Subject: Brush holder for electrically de-iced propellers

We fit electric de-icing to the propellers of piston-engined aircraft. We need the fixed brush holder, complete with its mounting bracket, that feeds current from the engine to the turning propeller. We expect to take 300 a year.

The propeller carries three flat, concentric copper slip rings, 7.5 mm apart between centres, facing the engine. The inner and outer rings feed two sets of heaters in turn, up to 90 s each. The middle ring is the common return and never rests. The supply is 28 V DC at 12 A.

The holder goes on two 3/8 inch studs, 63.5 mm apart, each on a flat 22 mm pad. The middle ring's track lies 35.2 mm from the line through the studs, give or take 0.5 mm between installations. The ring faces are 68 to 71 mm in front of the pads. Our mechanics set the holder 1.6 mm off the rings at the brushes and lean it 2 degrees along the track against chatter. The harness arrives from the side, along the stud line, with a three-contact MIL-DTL-5015 plug, shell size 10SL, 5/8-24 thread.

What we ask:
- at least 4 mm of wear on every brush, at 20 to 40 kPa on the ring once bedded in
- wear readable from behind the pads, where the engine is open, with nothing taken off
- brushes that push in flush by hand when the propeller is fitted
- at least 1.5 mm of solid insulation between the three circuits, and between them and any screw
- no more than 100 mm along the stud line, 85 mm across it, and 300 g
- no damage from a 200 N lean, away from the studs and 50 mm in front of the pads, or from a 100 N pull on the harness

It lives in rain, oil mist, carbon dust and engine vibration. Nothing may work loose near the propeller.

---

Heights are measured forward from the stud pads, towards the rings.

**What the brief comes down to**

- The gap and the 2° lean must be set on the engine over 3 mm of ring position.
- Three brushes share a 7.5 mm pitch, with solid walls between them.
- The return carries 12 A without rest.
- The 200 N lean bends the bracket where it leaves the studs.

**1. Set the gap on an upright, not at the studs**

An angle bracket has its foot on the studs and its upright behind the brush block. Two No. 8 screws, 33 mm apart, clamp the block through vertical slots. They slide 1 mm down and 5 mm up from a height of 51.5 mm. Rings at 68 to 71 mm need 0.4 to 3.4 mm of slide. The lean puts one screw 0.6 mm above that and the other 0.6 mm below, so both stay inside the slots.

The alternative is packing under the foot. A 2° lean would then need 2.2 mm more under one stud than the other, and every change would mean taking the bracket off.

A 0.8 mm shim between block and upright centres the brushes on their tracks. For the ±0.5 mm, loose shims of 0.3 and 1.3 mm come with every holder. The nearest of the three leaves the brushes at most 0.25 mm off, if the bracket is centred before its nuts are tightened: the stud holes have 0.5 mm of play each way.

**2. A straight brush with its spring inside the tail**

An arm beside each brush has no room: 7.5 − 4.35 leaves 3.15 mm, and the wall needs half of that. So each copper-graphite brush, 17.35 × 4.35 mm, slides in its own slot on a coil spring of 5 mm outside diameter.

The spring pushes on the roof of a 10.2 mm notch in the brush's tail. With a flat tail the same spring would be 10.2 mm shorter in every position. A new brush would then press with 3.5 N, or 46 kPa, which is too much.

The spring has 0.4 mm wire, 24 active coils and a free length of 54 mm. Its rate is 70,000 × 0.4⁴ / (8 × 4.6³ × 24) = 0.096 N/mm.

| State | Spring length | Force | Pressure on 75.5 mm² |
|---|---|---|---|
| New brush | 27.8 mm | 2.5 N | 33 kPa |
| Wear limit | 36.7 mm | 1.7 N | 22 kPa |

All three brushes are 29 mm long. The tips slope by 6° and are run in on the rings before the current is first switched on. Bedding in takes 17.35 × tan 6° = 1.8 mm, so brushes of 25 mm would keep only about 3 mm of wear, against the 4 mm asked.

**3. Read the wear through the spring**

A wire of up to 2.4 mm passes through a slot in the bracket's foot, a 3.5 mm hole under the spring and the spring itself, and stops on the notch's roof. At 39.7 mm from the block's underside the brushes are changed. That gives 8.9 mm of wear on every brush, of which 8.9 − 1.8 = 7.1 mm comes after bedding in, or 6.8 mm at worst with the lean.

**4. Split the block so that the slots can be cut**

In one piece, the 4.5 mm slots would be blind and 29.5 mm deep, over six times the cutter's diameter, and the room that the leads need beside the brushes' tails would be an undercut, wider than the receptacle's 16.5 mm bore. The block is therefore two halves of phenolic laminate. In the guide the slots run right through 29.5 mm and are cut half from each end. The retainer below holds the springs.

A flat joint right across would put both mounting screws in the guide and hang the retainer on small screws. The retainer is L-shaped instead, so each half has its own mounting screw. Two dowels align the halves, and two No. 2-56 screws hold them shut against the springs.

The joint also opens into a wiring chamber of 9 × 21 × 24 mm, where the leads fold as the brushes go in. Two 4 mm drains let out water and dust.

**5. Bring the harness in at the side**

A 10SL box-mount receptacle sits across the joint on the block's right face. Its pins carry 13 A continuously, against 12 A in the return. The leads are 1.5 mm² braid. The barrel ends 41.3 mm from the centre line, inside the bracket's 43 mm half width.

Four No. 4-40 screws hold the flange, each with 5.7 mm of thread in the laminate. Lock wire ties their drilled heads together.

**6. A pressed aluminium bracket**

The bracket is 4 mm 6061-T4, 86 mm wide and 66 mm high. It holds about 40 cm³ of metal, or 108 g. In steel of the same thickness it would weigh 314 g, over the limit for the whole product. Milled from solid, it would turn nine tenths of a 390 cm³ block into chips.

The lean is worst at the two ears, each 22.5 mm wide and 3.8 mm thick under the nuts: 200 × 48 / (2 × 22.5 × 3.8² / 6) = 89 MPa, against a yield of at least 95 MPa for sheet solution treated after forming. At the stud holes each ear narrows to 12 mm, which alone would see 166 MPa. Nut and pad grip it there and must take at least 43% of the bending. Their share must be worked out before release, the plate thickened if it falls short, and a proof load must confirm it. Raised beads stiffen the foot, and two darts brace the bend.

**Making, at 300 a year**

- **Bracket:** laser-cut outline, pressed annealed in one die, solution treated, then stud holes and adjusting slots milled; tumbled and anodised. This asks for one thickness throughout, a 5 mm inside bend radius and shallow round beads.
- **Guide and retainer:** milled, drilled, reamed and tapped from laminate in four set-ups each. Moulds would not pay at this number. Drilled corners clear the square brushes.
- **Shims:** laser-cut 5052-H32 sheet of 0.3, 0.8 and 1.3 mm, tumbled.
- **Springs:** coiled from stainless 301 with closed ends.
- **Bought:** brushes with leads, receptacle, dowels, screws, washers, self-locking nuts, shrink tube and lock wire. The steel screws, nuts and washers and the receptacle's shell are cadmium plated and must not be ground or heated.

**Assembly**

1. Put the dowels and springs in the retainer.
2. Slip a shrink sleeve onto each lead, solder the leads to the receptacle, the middle one last, and shrink the sleeves over the cups.
3. Feed the brushes into the guide from below, with the receptacle in its half bore.
4. Lower the guide over the springs onto the dowels and fit the two tie screws.
5. Screw on the receptacle and lock-wire the four heads.
6. Press each brush in and see it return; test resistance and insulation.
7. Bolt block and 0.8 mm shim to the bracket with washers and self-locking nuts, and pack the other two shims with the holder.

**Check against the brief**

| Target | Verdict |
|---|---|
| Studs, ring tracks, plug | Met with the right shim: 10.5 mm holes 63.5 mm apart; brushes at 7.5 mm pitch, the middle one 35.2 mm from the studs; 5/8-24 thread. The 0.8 mm shim is fitted; those for the ±0.5 mm come with the holder |
| Ring faces at 68–71 mm, 2° lean | Met: the screws sit 0.2 mm below to 4.0 mm above their 51.5 mm, and the slots allow 1 and 5 mm |
| 28 V, 12 A | Met by rating; temperature rise to be tested |
| 4 mm of wear | Met: 8.9 mm counted from new on every brush, about 7 mm of it after the sloping tip has bedded in |
| 20–40 kPa | Met with nominal springs: 31 to 22 kPa once bedded in. One more than 9% weak falls below 20 kPa, so the drawing must ask for at least 1.51 N at 36.7 mm |
| Wear read from behind | Met: a 2.4 mm wire passes the 4.5 mm foot slot, also at 2° |
| Flush by hand | Open: each brush has 0.5 mm to spare before its stop, but the leads must still fold beside the new laminate |
| 1.5 mm solid insulation | **Missed in the wiring chamber:** the last 4 mm of the brushes' width face each other across 3.15 mm of air, and the leads are parted only by their 0.4 mm sleeves. Before release, laminate at least 1.5 mm thick must part each brush from its neighbours and their leads, 0.8 mm sleeves must put 1.6 mm between any two leads, in a deeper chamber if they need it to fold, and the cups must be potted. Still to be worked out is the path of the outer leads: they cross 5.2 mm sideways where the laminate has to stand, and must get round it and still fold as the brushes go in |
| 100 × 85 mm | Met: 86 × 76.5 mm, over the screw ends |
| 300 g | Met: about 240 g by adding up the parts, to be weighed |
| 200 N lean | Open: 89 MPa across the ears' full width, but at the stud holes nut and pad must take at least 43% of the bending; to be worked out and proof-loaded |
| 100 N harness pull | Met: 68 N per mounting screw (50 direct, 45 from the 15 mm offset), against 270 N of friction at 1.8 kN clamp, of which creep may take 70% |
| Weather and vibration | To be tested; nuts, lock wire and locking patches secure all screws |

The model doesn't have the change due before release yet: its wiring chamber still lacks the laminate between the brushes, the 0.8 mm sleeves and the potting.

Weak spots still open:

- A 200 N lean on the block's top edge at full travel, 69 mm above the plate's middle, gives 127 MPa and may bend the ears. The brief asks for 50 mm; the buyer must say if more can occur.
- The brushes' 0.15 mm of play may shrink to about 0.03 mm at worst, an estimate still to be tested; if brushes stick, the slots must be wider.
- Off the engine only the leads hold the brushes in, so they must be let out slowly. A strap to hold them in is still to be designed.
- A propeller that draws more than 13 A needs another holder: a larger receptacle would not take the 10SL plug.

design.py (build123d, millimetres) builds the pieces and their assembly, and ends with product, the parts list, where each made piece names the folder of its shop programs. Its other words: bodies: what moves as one, the first standing still; joins: how the copies of a body hold; joints: a tree, each at 0 in the pose drawn; after: joints that move first; holds_by: the pair that keeps a setting, or hand, or load; stops: copies that meet at the end of a range; springs: their two ends; order: each copy with the way it comes from, and how far; show: about six seconds of the product at work; stands: false if it is held, hung or bolted down; mounted: what a wall, door or bench holds; comes_out: pulls right out; hosted: borne by the machine named in part_of; slings: cloth or cord fast to two bodies; part_of: the larger machine; in_place: wound, tied or threaded where it sits; yearly: how many are made in a year; spec: the ratings, loads, sizes and flows of such a product; turn: leaves its place by turning.

FILE: design.py
"""Propeller de-ice brush block on its engine bracket."""
import math

from build123d import *


# Bracket: the foot lies on z = 0, the upright's front face on y = 0
PLATE = 4
BEND_R = 5  # a quarter over the thickness
BRACKET_W, BRACKET_H = 86, 66
SHOULDER_H, SHOULDER_ANGLE = 61.5, 15
STUD_PITCH, STUD_Y, STUD_HOLE = 63.5, -52, 10.5  # for two 3/8 inch engine studs
EAR_R = (BRACKET_W - STUD_PITCH) / 2
SPOT_D, SPOT_DEPTH = 17, 0.2  # seats a 3/8 inch washer anywhere in the stud's play
CUTBACK_Y, CUTBACK_R = -46.5, 2
RIB_X, RIB_Y, RIB_R, RIB_H = (-31, -11, 11, 31), (-29, -13.5), 7, 2.2
GROOVE_X, GROOVE_Z, GROOVE_R, GROOVE_H = (-32, 0, 32), 13.5, 1.8, 1.3
DART_X, DART_LEG, DART_FLANK = (-22, 22), 11, 20
DART_R = 7  # crests as round as the ribs, so that the darts keep the plate's thickness over a root of R3
BLEND, RIM_R = 1.2, 0.3  # the cut edges are rounded in the tumbler
ACCESS_W, ACCESS_L = 4.5, 19  # a gauge pin up to 2.4 reaches the three wear gauge holes through this slot, also at the working tilt
FOOT_HOLE, FOOT_HOLE_AT = 4.5, (21.5, -21)
SET_DOWN, SET_UP = 1, 5  # travel in the adjusting slots

# Block: x = 0 is the brushes' centre line
BLOCK_LEFT, BLOCK_W, BLOCK_H = -22, 46, 48
BLOCK_D = 32
BLOCK_Z, LEG_W, BASE_H, EDGE = 18, 10.5, 18.5, 0.2
BLOCK_RIGHT, SEAM_X, GUIDE_H = BLOCK_LEFT + BLOCK_W, BLOCK_LEFT + LEG_W, BLOCK_H - BASE_H
GUIDE_LEFT = SEAM_X + 0.2  # clear of the leg, so that the dowels alone place the guide
MOUNT_X, MOUNT_Z, MOUNT_HOLE = 16.5, 33.5, 4.5
SLOT_W, SLOT_T, BRUSH_PITCH = 17.5, 4.5, 7.5
BRUSH_Y = (-BRUSH_PITCH, 0, BRUSH_PITCH)
EASE, EASED_L = 0.1, 15  # a slot's lower half is eased all round, so that its upper half alone guides the brush
CHANNEL_D, SEAT_Z, GAUGE_D = 5.5, 3, 3.5  # spring channels, seats and wear gauge holes
RELIEF_D, RELIEF_IN = 2, 0.5  # drilled corners clear the square brushes
RELIEFS = [(u * (SLOT_W / 2 - RELIEF_IN), y + v * (SLOT_T / 2 - RELIEF_IN)) for y in BRUSH_Y for u, v in ((-1, -1), (1, -1), (1, 1), (-1, 1))]
CHAMBER_X, CHAMBER_W, CHAMBER_L, CHAMBER_DEPTH, CHAMBER_R = 9, 9, 21, 12, 3.5  # in both halves: the leads fold here and pass no edge
DRAINS, DRAIN_D = ((CHAMBER_X, -6.5), (CHAMBER_X, 6.5)), 4  # let dust and water out of the chamber
BORE_D, BORE_DEPTH = 16.5, 12  # takes the receptacle's rear, 16.3 at most, and opens into the chamber
DOWELS, DOWEL_D, DOWEL_L = ((18, -11.8), (18, 11.8)), 2, 10  # beside the bore, two diameters or more from the outside
DOWEL_HOLE, DOWEL_DEPTH = 2.05, 5.5  # slip fits, shut in by both halves: a press would split the laminate
DOWEL_PILOT, DOWEL_PILOT_DEPTH = 1.9, DOWEL_DEPTH + 0.5
TIES, TIE_HOLE, TIE_SINK_D, TIE_SINK = ((-4, -12.6), (-4, 12.6)), 2.4, 3.8, 5  # two sunk screws hold the halves shut against the springs
SHIM_W, SHIM_H, SHIM_T, SHIM_R, SHIM_TOP = 43, 40, 0.8, 2, 10  # the fitted shim; the loose ones, 0.3 and 1.3 thick with the same outline, are not in the parts list below

# Brushes and springs
PLAY, TIP_SLOPE = 0.15, 6  # the sloping tips are run in on the rings before the current is first switched on
BRUSH_W, BRUSH_T = SLOT_W - PLAY, SLOT_T - PLAY
BRUSH_L, CUT_CORNER = 29, 4  # 8.9 of wear at a ring gap of 1.6, about 7 of it after the sloping tip has bedded in
TAIL_Z = 31  # off the rings the leads hold the brushes here, with 13 of their shorter side in the slot
STROKE = TAIL_Z - BASE_H
WEAR_READING, RESERVE = 39.7, 1.5  # gauge depth at which brushes are changed, and their travel left beyond it
NOTCH_L = WEAR_READING + RESERVE - TAIL_Z  # the tail straddles the spring; spring and gauge pin bear on the notch's roof
BRAID_D, SLEEVE_D, TAMPED = 1.6, 2.4, 6  # sleeved copper braid of 1.5 mm2
LEAD_X, LEAD_R, LEAD_STIFF, LEAD_KNEE = 6.4, 5, 2, 6.5  # its root, its bends, and their places from the tail and the cup
SHRINK_T, SHRINK_LAP = 0.4, 2  # shrink tube covers each solder cup and steadies the lead beyond the joint
SPRING_D, SPRING_WIRE, SPRING_COILS, SPRING_FREE = 5, 0.4, 24, 54
SPRING_FITTED = TAIL_Z + NOTCH_L - SEAT_Z

# Receptacle: MIL-DTL-5015 box mount, shell 10SL, 5/8-24 UNEF, three size 16 pins
FLANGE, FLANGE_T, FLANGE_PITCH, FLANGE_HOLE = 25.4, 3, 18.26, 3.05
BARREL_D, BARREL_L, BARREL_BORE, BARREL_PITCH = 15.875, 14.3, 11.5, 25.4 / 24
NECK_D, NECK_L, TURNS = 14.7, 3.8, 8
REAR_D, REAR_L, INSERT_BACK, INSERT_TOP, KEY_W, KEY_H = 15.9, 7.5, 6, 3, 1.4, 0.9
PIN_D, PIN_TOP, CUP_D, CUP_L, PIN_CIRCLE, PIN_ANGLES = 1.6, 12, 2.6, 3, 2.7, (150, 270, 30)
CUP_BORE, CUP_DEPTH = 1.7, 2.4
FLANGE_HOLES = [(u * FLANGE_PITCH / 2, v * FLANGE_PITCH / 2) for v in (-1, 1) for u in (-1, 1)]

# Hardware: No. 8-32 UNC pan head screws, No. 4-40 UNC drilled fillister screws, No. 2-56 UNC socket screws
SCREW_D, SCREW_PITCH, SCREW_L, HEAD_D, HEAD_H = 4.17, 25.4 / 32, 46.8, 8.2, 2.9
SCREW_THREAD = 11.1
HEAD_CROWN, RECESS_L, RECESS_W, RECESS_DEPTH = 1.7, 4.8, 1.1, 2.5
WASHER_D, WASHER_BORE, WASHER_T = 9.5, 4.4, 0.8
NUT_AF, NUT_HEX, NUT_H, NUT_CROWN = 8.7, 4.2, 6, 0.8
SMALL_D, SMALL_PITCH, SMALL_L, SMALL_HEAD_D, SMALL_HEAD_H = 2.85, 25.4 / 40, 9.5, 4.6, 2.7
SMALL_CROWN, DRIVER_SLOT = 0.7, 0.9
SMALL_WASHER_D, SMALL_WASHER_BORE, SMALL_WASHER_T = 5.3, 2.95, 0.8
TAP_DEPTH, PILOT_D, PILOT_DEPTH = 7, 2.25, 8.2
TIE_D, TIE_PITCH, TIE_L, TIE_HEAD_D, TIE_HEAD_H, TIE_KEY = 2.18, 25.4 / 56, 19.05, 3.55, 2.2, 2
TIE_TAP_DEPTH, TIE_PILOT_D, TIE_PILOT_DEPTH = 6.5, 1.75, 8
WIRE_D, WIRE_HOLE, WIRE_MOUTH, WIRE_Z, HOOK_R = 0.5, 0.9, 1.5, 1.1, 0.6
PIGTAIL_L, PIGTAIL_TURNS = 5, 3  # the lock wire's ends, twisted together behind the barrel
WRAP_R = (SMALL_HEAD_D + WIRE_D) / 2
WIRE_LEAN = math.degrees(math.asin(2 * WRAP_R / FLANGE_PITCH))
HOOK = math.degrees(math.asin(HOOK_R / (WRAP_R - HOOK_R)))

TOP_X = BRACKET_W / 2 - (BRACKET_H - SHOULDER_H) / math.tan(math.radians(SHOULDER_ANGLE))
BLOCK_Y, SEAM_Z, SCREW_Z = -SHIM_T - BLOCK_D / 2, BLOCK_Z + BASE_H, BLOCK_Z + MOUNT_Z
ADJUST_Z, ADJUST_L = SCREW_Z + (SET_UP - SET_DOWN) / 2, SET_UP + SET_DOWN + SCREW_D

UP = (Align.CENTER, Align.CENTER, Align.MIN)
DOWN = (Align.CENTER, Align.CENTER, Align.MAX)


def tan(degrees):
    return math.tan(math.radians(degrees))


def bead(radius, start, end, hidden):
    """A round bar with ball ends; its seam lies on the hidden side."""
    way = Vector(end) - Vector(start)
    with BuildPart() as bar:
        with BuildSketch(Plane(start, x_dir=way, z_dir=(1, 0, 0))):
            SlotCenterPoint((way.length / 2, 0), (0, 0), 2 * radius)
            split(bisect_by=Plane.XZ, keep=hidden)
        revolve(axis=Axis(start, way))
    return bar.part


def dart(depth):
    """A V ridge at 45 degrees across the bend, at a depth below its front face."""
    apex = (DART_R - depth) / math.sin(math.radians(DART_FLANK)) - DART_R
    half = (DART_LEG + apex) * tan(DART_FLANK)
    with BuildPart() as ridge:
        with BuildSketch(Plane((0, -DART_LEG / 2, PLATE + DART_LEG / 2), x_dir=(1, 0, 0), z_dir=(0, -1, -1))) as vee:
            Polygon((0, apex), (-half, -DART_LEG), (half, -DART_LEG), align=None)
            fillet(vee.vertices().sort_by(Axis.Y)[-1], DART_R - depth)
        extrude(amount=DART_LEG, both=True)
    return ridge.part


def bracket_form(depth):
    """All that lies under and behind the pressed sheet, from a depth below its front face. The front face is blended."""
    floor, far, back = PLATE - depth, BRACKET_H + 10, 20
    rib_z, groove_y = PLATE + RIB_H - RIB_R, GROOVE_H - GROOVE_R
    with BuildPart() as form:
        with BuildSketch(Plane.YZ) as section:
            Polygon((depth, floor), (-far, floor), (-far, -back), (back, -back), (back, far), (depth, far), align=None)
            fillet(section.vertices().sort_by_distance((0, 0))[0], BEND_R + depth)
        extrude(amount=BRACKET_W / 2 + 10, both=True)
        ribs = [bead(RIB_R - depth, (x, RIB_Y[0], rib_z), (x, RIB_Y[1], rib_z), Keep.TOP) for x in RIB_X]
        add(ribs + [Pos(x, 0) * dart(depth) for x in DART_X])
        if not depth:
            fillet(form.edges(Select.NEW), BLEND)
        grooves = [bead(GROOVE_R + depth, (x, groove_y, GROOVE_Z), (x, groove_y, far + back), Keep.BOTTOM) for x in GROOVE_X]
        add(grooves, mode=Mode.SUBTRACT)
    return form.part


def make_bracket():
    with BuildPart() as bracket:
        with BuildSketch() as plan:
            with Locations((0, STUD_Y)):
                Rectangle(BRACKET_W, 2 * PLATE - STUD_Y, align=(Align.CENTER, Align.MIN))
                with GridLocations(STUD_PITCH, 0, 2, 1):
                    Circle(EAR_R)
            with Locations((0, CUTBACK_Y - EAR_R)):
                RectangleRounded(STUD_PITCH - 2 * EAR_R, 2 * EAR_R, CUTBACK_R, mode=Mode.SUBTRACT)
        extrude(amount=BRACKET_H)
        with BuildSketch(Plane.XZ):
            side = [(BRACKET_W / 2, 0), (BRACKET_W / 2, SHOULDER_H), (TOP_X, BRACKET_H)]
            Polygon(*side, *[(-x, z) for x, z in side[::-1]], align=None)
        extrude(amount=BRACKET_W, both=True, mode=Mode.INTERSECT)
        add(bracket_form(0), mode=Mode.INTERSECT)
        add(bracket_form(PLATE), mode=Mode.SUBTRACT)
        fillet([bracket.edges().sort_by_distance((0, CUTBACK_Y, z))[0] for z in (0, PLATE)], RIM_R)  # runs on round the ears and up both sides
        with Locations((0, STUD_Y, PLATE)), GridLocations(STUD_PITCH, 0, 2, 1):
            CounterBoreHole(STUD_HOLE / 2, SPOT_D / 2, SPOT_DEPTH)
        with BuildSketch():
            with Locations((0, BLOCK_Y)):
                SlotOverall(ACCESS_L, ACCESS_W, rotation=90)
            with Locations(FOOT_HOLE_AT):
                Circle(FOOT_HOLE / 2)
        extrude(amount=2 * PLATE, mode=Mode.SUBTRACT)
        with BuildSketch(Plane.XZ):  # adjusting slots
            with Locations((0, ADJUST_Z)), GridLocations(2 * MOUNT_X, 0, 2, 1):
                SlotOverall(ADJUST_L, MOUNT_HOLE, rotation=90)
        extrude(amount=-2 * PLATE, mode=Mode.SUBTRACT)
    return bracket.part


def receptacle_seat(seam, side):
    """The half bore and two tapped holes that each half of the block has on its right face."""
    with BuildPart() as seat:
        with Locations(Plane.YZ.offset(BLOCK_RIGHT).shift_origin((BLOCK_RIGHT, 0, seam))):
            Cylinder(BORE_D / 2, BORE_DEPTH, align=DOWN)
            with Locations(*[(u, v) for u, v in FLANGE_HOLES if v * side > 0]):
                Cylinder(SMALL_D / 2, TAP_DEPTH, align=DOWN)
                Cylinder(PILOT_D / 2, PILOT_DEPTH, align=DOWN)
    return seat.part


def joint_recesses():
    """The wiring chamber and the dowel holes that each half has in its joint face."""
    with BuildPart() as recesses:
        with BuildSketch(), Locations((CHAMBER_X, 0)):
            RectangleRounded(CHAMBER_W, CHAMBER_L, CHAMBER_R)
        extrude(amount=CHAMBER_DEPTH)
        with Locations(*DOWELS):
            Cylinder(DOWEL_HOLE / 2, DOWEL_DEPTH, align=UP)
            Cylinder(DOWEL_PILOT / 2, DOWEL_PILOT_DEPTH, align=UP)
    return recesses.part


def make_retainer():
    with BuildPart() as retainer:
        with BuildSketch(Plane.XZ):
            Polygon((BLOCK_LEFT, 0), (BLOCK_RIGHT, 0), (BLOCK_RIGHT, BASE_H), (SEAM_X, BASE_H),
                    (SEAM_X, BLOCK_H), (BLOCK_LEFT, BLOCK_H), align=None)
        extrude(amount=BLOCK_D / 2, both=True)
        chamfer(retainer.faces().sort_by(Axis.Y)[0].edges(), EDGE)
        with Locations(Plane.XZ), Locations((-MOUNT_X, MOUNT_Z)):
            Hole(MOUNT_HOLE / 2)
        with Locations(*[(0, y, BASE_H) for y in BRUSH_Y]):
            CounterBoreHole(GAUGE_D / 2, CHANNEL_D / 2, BASE_H - SEAT_Z)
        with Locations(*DRAINS):
            Hole(DRAIN_D / 2)
        with Locations(*[Plane((x, y, 0), z_dir=(0, 0, -1)) for x, y in TIES]):
            CounterBoreHole(TIE_HOLE / 2, TIE_SINK_D / 2, TIE_SINK)
        add(Pos(0, 0, BASE_H) * Rot(180, 0, 0) * joint_recesses(), mode=Mode.SUBTRACT)
        add(receptacle_seat(BASE_H, -1), mode=Mode.SUBTRACT)
    return retainer.part


def make_guide():
    with BuildPart() as guide:
        with Locations((GUIDE_LEFT, 0, 0)):
            Box(BLOCK_RIGHT - GUIDE_LEFT, BLOCK_D, GUIDE_H, align=(Align.MIN, Align.CENTER, Align.MIN))
        chamfer(guide.faces().sort_by(Axis.Y)[0].edges(), EDGE)
        with Locations(Plane.XZ), Locations((MOUNT_X, MOUNT_Z - BASE_H)):
            Hole(MOUNT_HOLE / 2)
        with BuildSketch():
            with Locations(*[(0, y) for y in BRUSH_Y]):
                Rectangle(SLOT_W, SLOT_T)
                Circle(CHANNEL_D / 2)
            with Locations(*RELIEFS):
                Circle(RELIEF_D / 2)
        extrude(amount=GUIDE_H, mode=Mode.SUBTRACT)
        with Locations(*[(0, y) for y in BRUSH_Y]):
            Box(SLOT_W + 2 * EASE, SLOT_T + 2 * EASE, EASED_L, align=UP, mode=Mode.SUBTRACT)
        with Locations(*TIES):
            Cylinder(TIE_D / 2, TIE_TAP_DEPTH, align=UP, mode=Mode.SUBTRACT)
            Cylinder(TIE_PILOT_D / 2, TIE_PILOT_DEPTH, align=UP, mode=Mode.SUBTRACT)
        add(joint_recesses(), mode=Mode.SUBTRACT)
        add(receptacle_seat(0, 1), mode=Mode.SUBTRACT)
    return guide.part


def make_shim():
    with BuildPart() as shim:
        with BuildSketch():
            with Locations((0, SHIM_TOP - SHIM_H / 2)):
                RectangleRounded(SHIM_W, SHIM_H, SHIM_R)
            with GridLocations(2 * MOUNT_X, 0, 2, 1):
                Circle(MOUNT_HOLE / 2, mode=Mode.SUBTRACT)
        extrude(amount=SHIM_T)
    return shim.part


def make_brush():
    half = BRUSH_W / 2
    with BuildPart() as brush:
        with BuildSketch(Plane.XZ):
            Polygon((-half, 0), (half - CUT_CORNER, 0), (half, CUT_CORNER),
                    (half, BRUSH_L - BRUSH_W * tan(TIP_SLOPE)), (-half, BRUSH_L), align=None)
            Rectangle(CHANNEL_D, NOTCH_L, align=(Align.CENTER, Align.MIN), mode=Mode.SUBTRACT)
        extrude(amount=BRUSH_T / 2, both=True)
        with Locations((LEAD_X, 0)):
            Cylinder(BRAID_D / 2, TAMPED, align=UP, mode=Mode.SUBTRACT)
    return brush.part


def make_lead(number):
    """From the cut corner of a brush, through the wiring chamber, into its solder cup."""
    pin = pin_places(0)[number].position
    root, cup = Vector(LEAD_X, BRUSH_Y[number], TAIL_Z), Vector(BLOCK_RIGHT - INSERT_BACK - CUP_L, pin.X, BASE_H + pin.Y)
    with BuildPart() as lead:
        with BuildLine():
            FilletPolyline(root, root - (0, 0, LEAD_STIFF), cup - (LEAD_KNEE, 0, 0), cup, radius=LEAD_R)
        with BuildSketch(Plane(root)):
            Circle(SLEEVE_D / 2)
        sweep()
        for end, bare in ((Plane(root), TAMPED), (Plane(cup, z_dir=(1, 0, 0)), CUP_DEPTH)):
            with Locations(end):
                Cylinder(BRAID_D / 2, bare, align=UP)
    return lead.part


def make_cup_sleeve():
    with BuildPart() as sleeve:
        Cylinder(CUP_D / 2 + SHRINK_T, CUP_L + SHRINK_LAP, align=DOWN)
        CounterBoreHole(SLEEVE_D / 2, CUP_D / 2, CUP_L)
    return sleeve.part


def make_ring(outside, bore, height):
    with BuildPart() as ring:
        Cylinder(outside / 2, height, align=UP)
        Hole(bore / 2)
    return ring.part


def make_washer():
    return make_ring(WASHER_D, WASHER_BORE, WASHER_T)


def make_flange_washer():
    return make_ring(SMALL_WASHER_D, SMALL_WASHER_BORE, SMALL_WASHER_T)


def make_spring():
    return make_ring(SPRING_D, SPRING_D - 2 * SPRING_WIRE, SPRING_FITTED)


def make_dowel():
    with BuildPart() as dowel:
        Cylinder(DOWEL_D / 2, DOWEL_L, align=UP)
        chamfer(dowel.edges().filter_by(GeomType.CIRCLE), EDGE)
    return dowel.part


def pin_places(z):
    return [Pos(Vector(PIN_CIRCLE, 0, z).rotate(Axis.Z, angle)) for angle in PIN_ANGLES]


def make_shell():
    start, end = FLANGE_T + NECK_L, FLANGE_T + BARREL_L
    thread = [((BARREL_D if k % 2 else NECK_D) / 2, start + k * BARREL_PITCH / 2) for k in range(2 * TURNS + 1)]
    with BuildPart() as shell:
        with BuildSketch():
            RectangleRounded(FLANGE, FLANGE, (FLANGE - FLANGE_PITCH) / 2)
            with Locations(*FLANGE_HOLES):
                Circle(FLANGE_HOLE / 2, mode=Mode.SUBTRACT)
        extrude(amount=FLANGE_T)
        with BuildSketch(Plane.XZ):
            Polygon((0, -REAR_L), (REAR_D / 2, -REAR_L), (REAR_D / 2, 0), (NECK_D / 2, 0), *thread,
                    (NECK_D / 2, end - EDGE), (NECK_D / 2 - EDGE, end), (0, end), align=None)
        revolve(axis=Axis.Z)
        Hole(BARREL_BORE / 2)
        with Locations((0, BARREL_BORE / 2, INSERT_TOP)):  # key
            Box(KEY_W, 2 * KEY_H, end - INSERT_TOP - 1, align=UP)
    return shell.part


def make_insert():
    with BuildPart() as insert:
        with Locations((0, 0, -INSERT_BACK)):
            Cylinder(BARREL_BORE / 2, INSERT_BACK + INSERT_TOP, align=UP)
        with Locations(*pin_places(0)):
            Hole(PIN_D / 2)
    return insert.part


def make_pin():
    with BuildPart() as pin:
        Cylinder(PIN_D / 2, INSERT_BACK + PIN_TOP, align=UP)
        fillet(pin.edges().sort_by(Axis.Z)[-1], PIN_D / 3)
        Cylinder(CUP_D / 2, CUP_L, align=DOWN)
        with Locations((0, 0, -CUP_L)):
            Cylinder(CUP_BORE / 2, CUP_DEPTH, align=UP, mode=Mode.SUBTRACT)
    return pin.part


def make_mounting_screw():
    with BuildPart() as screw:
        Cylinder(HEAD_D / 2, HEAD_H, align=UP)
        fillet(screw.edges().sort_by(Axis.Z)[-1], HEAD_CROWN)
        Cylinder(SCREW_D / 2, SCREW_L, align=DOWN)
        chamfer(screw.edges().sort_by(Axis.Z)[0], SCREW_PITCH / 2)
        for across in (Plane.XZ, Plane.YZ):
            with BuildSketch(across), Locations((0, HEAD_H - RECESS_DEPTH / 2)):
                Trapezoid(RECESS_L, RECESS_DEPTH, 60, rotation=180)
            extrude(amount=RECESS_W / 2, both=True, mode=Mode.SUBTRACT)
        with Locations((0, 0, HEAD_H)):
            Cone(RECESS_W / 2, RECESS_L / 3, RECESS_DEPTH, align=DOWN, mode=Mode.SUBTRACT)
    return screw.part


def make_nut():
    with BuildPart() as nut:
        with BuildSketch():
            RegularPolygon(NUT_AF / 2, 6, major_radius=False)
        extrude(amount=NUT_HEX)
        Cylinder(NUT_AF / 2 - EDGE, NUT_H, align=UP)
        fillet(nut.edges().sort_by(Axis.Z)[-1], NUT_CROWN)
        Hole(SCREW_D / 2)
    return nut.part

def make_flange_screw():
    with BuildPart() as screw:
        Cylinder(SMALL_HEAD_D / 2, SMALL_HEAD_H, align=UP)
        fillet(screw.edges().sort_by(Axis.Z)[-1], SMALL_CROWN)
        Cylinder(SMALL_D / 2, SMALL_L, align=DOWN)
        chamfer(screw.edges().sort_by(Axis.Z)[0], SMALL_PITCH / 2)
        with Locations((0, 0, SMALL_HEAD_H)):
            Box(DRIVER_SLOT, 2 * SMALL_HEAD_D, DRIVER_SLOT, align=DOWN, mode=Mode.SUBTRACT)
        with Locations(*[Plane((side * SMALL_HEAD_D / 2, 0, WIRE_Z), z_dir=(side, 0, 0)) for side in (-1, 1)]):
            CounterSinkHole(WIRE_HOLE / 2, WIRE_MOUTH / 2)
    return screw.part


def make_tie_screw():
    with BuildPart() as screw:
        Cylinder(TIE_HEAD_D / 2, TIE_HEAD_H, align=UP)
        Cylinder(TIE_D / 2, TIE_L, align=DOWN)
        chamfer(screw.edges().sort_by(Axis.Z)[0], TIE_PITCH / 2)
        with BuildSketch(Plane.XY.offset(TIE_HEAD_H)):
            RegularPolygon(TIE_KEY / 2, 6, major_radius=False)
        extrude(amount=-TIE_HEAD_H / 2, mode=Mode.SUBTRACT)
    return screw.part

def head_places():
    """The four flange screws, each with its cross hole along x."""
    return [Rot(0, 0, 90 * k) * Pos(*FLANGE_HOLES[0]) * Rot(0, 0, 90 + HOOK - WIRE_LEAN) for k in range(4)]


def make_lock_wire():
    """One closed loop through all four heads; each run pulls both its screws tight. (length,) runs straight, (degrees, radius) bends."""
    through, head = 2 * HOOK_R / tan(HOOK), Plane(head_places()[0])
    side = [(through,), (-90 - HOOK, HOOK_R), (2 * WRAP_R / tan(WIRE_LEAN),), (90, WRAP_R), (90 + HOOK, HOOK_R)]
    at, way = head.origin - head.x_dir * through / 2, head.x_dir
    with BuildPart() as wire:
        with BuildLine():
            for step in side * 4:
                run = Line(at, at + way * step[0]) if len(step) == 1 else JernArc(at, way, step[1], step[0])
                at, way = run @ 1, run % 1
        with BuildSketch(Plane(at, z_dir=way)):
            Circle(WIRE_D / 2)
        sweep()
        with BuildSketch(Plane.YZ.offset(FLANGE_PITCH / 2)) as ends:
            Ellipse(WIRE_D, 0.6 * WIRE_D)  # the two strands
        add(Solid.extrude_linear_with_rotation(ends.sketch.face(), (FLANGE_PITCH / 2, 0, 0), (PIGTAIL_L, 0, 0), 360 * PIGTAIL_TURNS))
    return wire.part


BLOCK = Pos(0, BLOCK_Y, BLOCK_Z)
SIDE = Plane((BLOCK_RIGHT, BLOCK_Y, SEAM_Z), x_dir=(0, 1, 0), z_dir=(1, 0, 0)).location
FRONT = [Pos(x, -SHIM_T - BLOCK_D, SCREW_Z) * Rot(90, 0, 0) for x in (-MOUNT_X, MOUNT_X)]
BACK = [Pos(x, PLATE, SCREW_Z) * Rot(-90, 0, 0) for x in (-MOUNT_X, MOUNT_X)]
HEAD_Z = FLANGE_T + SMALL_WASHER_T

if __name__ == "__main__":
    brush, spring, dowel, pin = make_brush(), make_spring(), make_dowel(), make_pin()
    screw, nut, flange_screw, tie_screw = make_mounting_screw(), make_nut(), make_flange_screw(), make_tie_screw()
    washer, flange_washer, cup_sleeve = make_washer(), make_flange_washer(), make_cup_sleeve()
    assembly = Compound(children=[
        Location() * make_bracket(),  # Bracket-1
        Pos(0, 0, SCREW_Z) * Rot(90, 0, 0) * make_shim(),  # Shim-1
        BLOCK * make_retainer(),  # Retainer-1
        BLOCK * Pos(0, 0, BASE_H) * make_guide(),  # Guide-1
        *[BLOCK * Pos(x, y, BASE_H - DOWEL_DEPTH) * dowel for x, y in DOWELS],  # Dowel
        *[BLOCK * Pos(x, y, TIE_SINK) * Rot(180, 0, 0) * tie_screw for x, y in TIES],  # Tie screw
        *[BLOCK * Pos(0, y, SEAT_Z) * spring for y in BRUSH_Y],  # Spring
        *[BLOCK * Pos(0, y, TAIL_Z) * brush for y in BRUSH_Y],  # Brush
        BLOCK * make_lead(0),  # Front lead-1
        BLOCK * make_lead(1),  # Middle lead-1
        BLOCK * make_lead(2),  # Rear lead-1
        SIDE * make_shell(),  # Receptacle shell-1
        SIDE * make_insert(),  # Receptacle insert-1
        *[SIDE * place * pin for place in pin_places(-INSERT_BACK)],  # Receptacle pin
        *[SIDE * place * cup_sleeve for place in pin_places(-INSERT_BACK)],  # Cup sleeve
        *[SIDE * Pos(u, v, FLANGE_T) * flange_washer for u, v in FLANGE_HOLES],  # Flange washer
        *[SIDE * Pos(0, 0, HEAD_Z) * place * flange_screw for place in head_places()],  # Flange screw
        SIDE * Pos(0, 0, HEAD_Z + WIRE_Z) * make_lock_wire(),  # Lock wire-1
        *[place * washer for place in FRONT + BACK],  # Washer
        *[place * Pos(0, 0, WASHER_T) * screw for place in FRONT],  # Mounting screw
        *[place * Pos(0, 0, WASHER_T) * nut for place in BACK],  # Lock nut
    ])


def copies(name, count):
    return [f"{name}-{k + 1}" for k in range(count)]


def thread(male, d, pitch, start, end):
    return [{"male": male, "d": d, "pitch": pitch, "from": [0, 0, start], "to": [0, 0, end]}]


def pressed_to(height):
    """The three brushes, level on the slip rings at that height above the block."""
    return dict.fromkeys(BRUSHES, BLOCK_H + height - TAIL_Z - BRUSH_L)


BRUSHES = {"front brush": "Brush-1", "middle brush": "Brush-2", "rear brush": "Brush-3"}
SLACK = {"left nut": 180, "right nut": 180}
UNSCREWED = 360 * math.ceil((SCREW_L - BLOCK_D - SHIM_T - PLATE - 2 * WASHER_T) / SCREW_PITCH)
TILT = math.degrees(math.asin(SET_DOWN / MOUNT_X))  # until one screw meets its slot's lower end; the working tilt is 2
LEADS = ["Front lead-1", "Middle lead-1", "Rear lead-1"]
CUP_SLEEVES = copies("Cup sleeve", 3)

BRAID = {"bought": "copper braid 1.5 mm2 in a clear silicone sleeve, tamped into its brush", "material": "copper rope", "finish": "copper", "grams": 0.6}
RECEPTACLE = "box mount receptacle MS3102 10SL-3P, 3 pins size 16, 200 V, 13 A continuous"
RECEPTACLE_PARTS = ["Receptacle shell-1", "Receptacle insert-1", *copies("Receptacle pin", 3)]

product = {
    "name": "Propeller de-ice brush block with bracket",
    "yearly": 300,
    "part_of": "aircraft engine with a de-iced propeller",
    "stands": False,
    "mounted": ["Bracket-1"],
    "pieces": {
        "Bracket": {"folder": "bracket", "material": "aluminium 6061-T4", "finish": "aluminium"},
        "Shim": {"folder": "shim", "material": "aluminium 5052-H32", "finish": "aluminium"},
        "Retainer": {"folder": "retainer", "material": "phenolic laminate", "finish": "#9a9580 plastic"},
        "Guide": {"folder": "guide", "material": "phenolic laminate", "finish": "#9a9580 plastic"},
        "Spring": {"folder": "spring", "material": "stainless spring steel 301", "finish": "stainless steel"},
        "Lock wire": {"bought": "safety wire MS20995C20, 0.5 mm, from the reel", "material": "stainless steel 304", "finish": "stainless steel", "grams": 0.2},
        "Dowel": {"bought": f"ISO2338 {DOWEL_D}x{DOWEL_L}"},
        "Brush": {"bought": f"slip ring carbon brush {BRUSH_T:g} x {BRUSH_W:g} x {BRUSH_L}, 28 V 15 A", "material": "copper graphite", "finish": "#45454c plastic", "grams": 6.5},
        "Front lead": BRAID,
        "Middle lead": BRAID,
        "Rear lead": BRAID,
        "Cup sleeve": {"bought": "heat-shrink tube M23053/4, 1/8 inch, adhesive lined", "material": "polyolefin", "finish": "black plastic", "grams": 0.03},
        "Receptacle shell": {"bought": RECEPTACLE, "material": "aluminium, cadmium plated", "finish": "#6e675c steel", "grams": 8,
                             "threads": thread(True, BARREL_D, BARREL_PITCH, FLANGE_T + NECK_L, FLANGE_T + NECK_L + TURNS * BARREL_PITCH),
                             "hosted": True},  # only the nut of the aircraft's plug goes on this thread; four screws hold the shell
        "Receptacle insert": {"bought": RECEPTACLE, "material": "rubber CR", "finish": "black rubber", "grams": 1.3},
        "Receptacle pin": {"bought": RECEPTACLE, "material": "brass, silver plated", "finish": "silver", "grams": 0.4},
        # The steel hardware is cadmium plated
        "Flange screw": {"bought": "drilled fillister head screw MS35265 No. 4-40 x 3/8", "material": "steel", "finish": "zinc steel", "grams": 0.7,
                         "threads": thread(True, SMALL_D, SMALL_PITCH, 0, -SMALL_L)},
        "Tie screw": {"bought": "socket head screw NAS1352 No. 2-56 x 3/4 with locking patch", "material": "steel", "finish": "zinc steel", "grams": 0.6,
                      "threads": thread(True, TIE_D, TIE_PITCH, 0, -TIE_L)},
        "Flange washer": {"bought": "flat washer NAS620 No. 4", "material": "steel", "finish": "zinc steel", "grams": 0.1},
        "Mounting screw": {"bought": "pan head screw MS27039 No. 8-32 x 1-27/32", "material": "steel", "finish": "zinc steel", "grams": 5,
                           "threads": thread(True, SCREW_D, SCREW_PITCH, SCREW_THREAD - SCREW_L, -SCREW_L)},
        "Washer": {"bought": "flat washer AN960 No. 8", "material": "steel", "finish": "zinc steel", "grams": 0.4},
        "Lock nut": {"bought": "self-locking nut MS21044 No. 8-32", "material": "steel", "finish": "zinc steel", "grams": 1.7,
                     "threads": thread(False, SCREW_D, SCREW_PITCH, 0, NUT_H)},
    },
    "bodies": {
        "bracket": ["Bracket-1"],
        "block": ["Retainer-1", "Guide-1", "Shim-1", *copies("Dowel", 2), *copies("Tie screw", 2), *copies("Spring", 3), *LEADS, *CUP_SLEEVES, *RECEPTACLE_PARTS,
                  *copies("Flange washer", 4), *copies("Flange screw", 4), "Lock wire-1", *copies("Washer", 4), *copies("Mounting screw", 2)],
        **{body: [nut] for body, nut in zip(SLACK, copies("Lock nut", 2))},
        **{body: [brush] for body, brush in BRUSHES.items()},
    },
    # The receptacle's insert and pins are held as its maker sells it
    "joins": [*[[part, "Receptacle insert-1", "press"] for part in ["Receptacle shell-1", *copies("Receptacle pin", 3)]],
              *[[lead, pin, "solder"] for lead, pin in zip(LEADS, copies("Receptacle pin", 3))],
              *[[sleeve, pin, "press"] for sleeve, pin in zip(CUP_SLEEVES, copies("Receptacle pin", 3))],  # shrunk on
              *[["Lock wire-1", screw, "tie"] for screw in copies("Flange screw", 4)]],
    "joints": [
        {"name": "setting", "type": "turn-slide", "on": "bracket", "moves": "block", "at": [0, 0, SCREW_Z], "axis": [0, 0, 1], "about": [0, 1, 0],
         "range": {"slide": [-SET_DOWN, SET_UP], "turn": [-TILT, TILT]}, "after": SLACK, "holds_by": ["Washer-3", "Bracket-1"]},
        *[{"name": body, "type": "screw", "on": "block", "moves": body, "at": list(place.position), "axis": [0, 1, 0],
           "pitch": SCREW_PITCH, "range": [0, UNSCREWED], "comes_out": True} for body, place in zip(SLACK, BACK)],
        *[{"name": body, "type": "slide", "on": "block", "moves": body, "at": [0, BLOCK_Y + y, BLOCK_Z + TAIL_Z], "axis": [0, 0, 1],
           "range": [-STROKE, 0]} for body, y in zip(BRUSHES, BRUSH_Y)],
    ],
    "stops": [*[{"joint": "setting.slide", "at": at, "between": ["Mounting screw-1", "Bracket-1"]} for at in (-SET_DOWN, SET_UP)],
              *[{"joint": "setting.turn", "at": at, "between": [screw, "Bracket-1"]} for at, screw in zip((-TILT, TILT), copies("Mounting screw", 2))],
              *[{"joint": body, "at": -STROKE, "between": [brush, "Retainer-1"]} for body, brush in BRUSHES.items()]],
    # Each lead is tamped fast in its brush and soldered to its pin; taut, it is the brush's outward stop
    "slings": [[lead, "block", body] for lead, body in zip(LEADS, BRUSHES)],
    "springs": [{"copy": spring, "from": ["block", [0, BLOCK_Y + y, BLOCK_Z + SEAT_Z]], "to": [body, [0, BLOCK_Y + y, BLOCK_Z + TAIL_Z + NOTCH_L]]}
                for spring, body, y in zip(copies("Spring", 3), BRUSHES, BRUSH_Y)],
    "order": [
        {"put": ["Bracket-1"]},
        {"group": "brush block", "steps": [
            {"put": ["Retainer-1"]},
            {"put": copies("Dowel", 2), "from": [0, 0, 1], "travel": 40},
            {"put": copies("Spring", 3), "from": [0, 0, 1], "travel": 50},
            # The leads come tamped in their brushes from the carbon works
            *[{"group": f"wired {body}", "steps": [{"put": [BRUSHES[body]]}, {"put": [lead], "from": [0, 0, -1], "travel": 15},
                                                   {"put": [sleeve], "from": [1, 0, 0], "travel": 10}]}
              for body, lead, sleeve in zip(BRUSHES, LEADS, CUP_SLEEVES)],
            {"group": "soldered set", "steps": [  # soldered in the open; the sleeves are then slid over the cups and shrunk
                {"put": RECEPTACLE_PARTS},
                *[{"put": [f"@wired {place} brush"], "from": [-1, 0, 0], "travel": 25} for place in ("front", "rear", "middle")]]},
            {"group": "loaded guide", "steps": [{"put": ["Guide-1"]}, {"put": ["@soldered set"], "from": [0, 0, -1], "travel": 45}]},
            {"put": ["@loaded guide"], "from": [0, 0, 1], "travel": 45},
            {"put": copies("Tie screw", 2), "from": [0, 0, -1], "travel": 30},
            {"put": copies("Flange washer", 4), "from": [1, 0, 0], "travel": 20},
            {"put": copies("Flange screw", 4), "from": [1, 0, 0], "travel": 25},
            {"put": ["Lock wire-1"], "in_place": "threaded"}]},  # by hand, after the screws are tight
        {"put": ["Shim-1"], "from": [0, -1, 0], "travel": 70},
        {"put": ["@brush block"], "from": [0, -1, 0], "travel": 70},
        {"put": ["Washer-1", "Washer-2"], "from": [0, -1, 0], "travel": 35},
        {"put": copies("Mounting screw", 2), "from": [0, -1, 0], "travel": 50},
        {"put": ["Washer-3", "Washer-4"], "from": [0, 1, 0], "travel": 15},
        {"put": copies("Lock nut", 2), "from": [0, 1, 0], "travel": 15},
    ],
    "show": [
        {"move": pressed_to(0), "seconds": 1},
        {"move": dict.fromkeys(BRUSHES, 0), "seconds": 0.5},
        {"move": SLACK, "seconds": 0.6},
        {"move": {"setting.slide": 4, "setting.turn": -2, **pressed_to(2.5)}, "seconds": 1.5},
        {"move": dict.fromkeys(SLACK, 0), "seconds": 0.6},
        *[{"move": pressed_to(height), "seconds": 0.3} for height in (1.5, 2.5) * 3],
    ],
    # The breaker and the timer are the aircraft's; the slip rings and heaters are the propeller's
    # Three heaters of 4 A work at a time: 12 A in the common return, whose pin bears 13
    "spec": {"volts": 28, "watts": 336, "size": [86, None, 78], "grams": 240,
             "mates": [["Bracket-1", f"holes {STUD_PITCH}"], ["Receptacle shell-1", "5/8-24"]],
             "loads": [{"on": "Guide-1", "newtons": 200, "way": [0, 1, 0]},  # a mechanic leans on the block
                       {"on": "Receptacle shell-1", "newtons": 100, "way": [1, 0, 0]}]},  # a pull on the harness
}
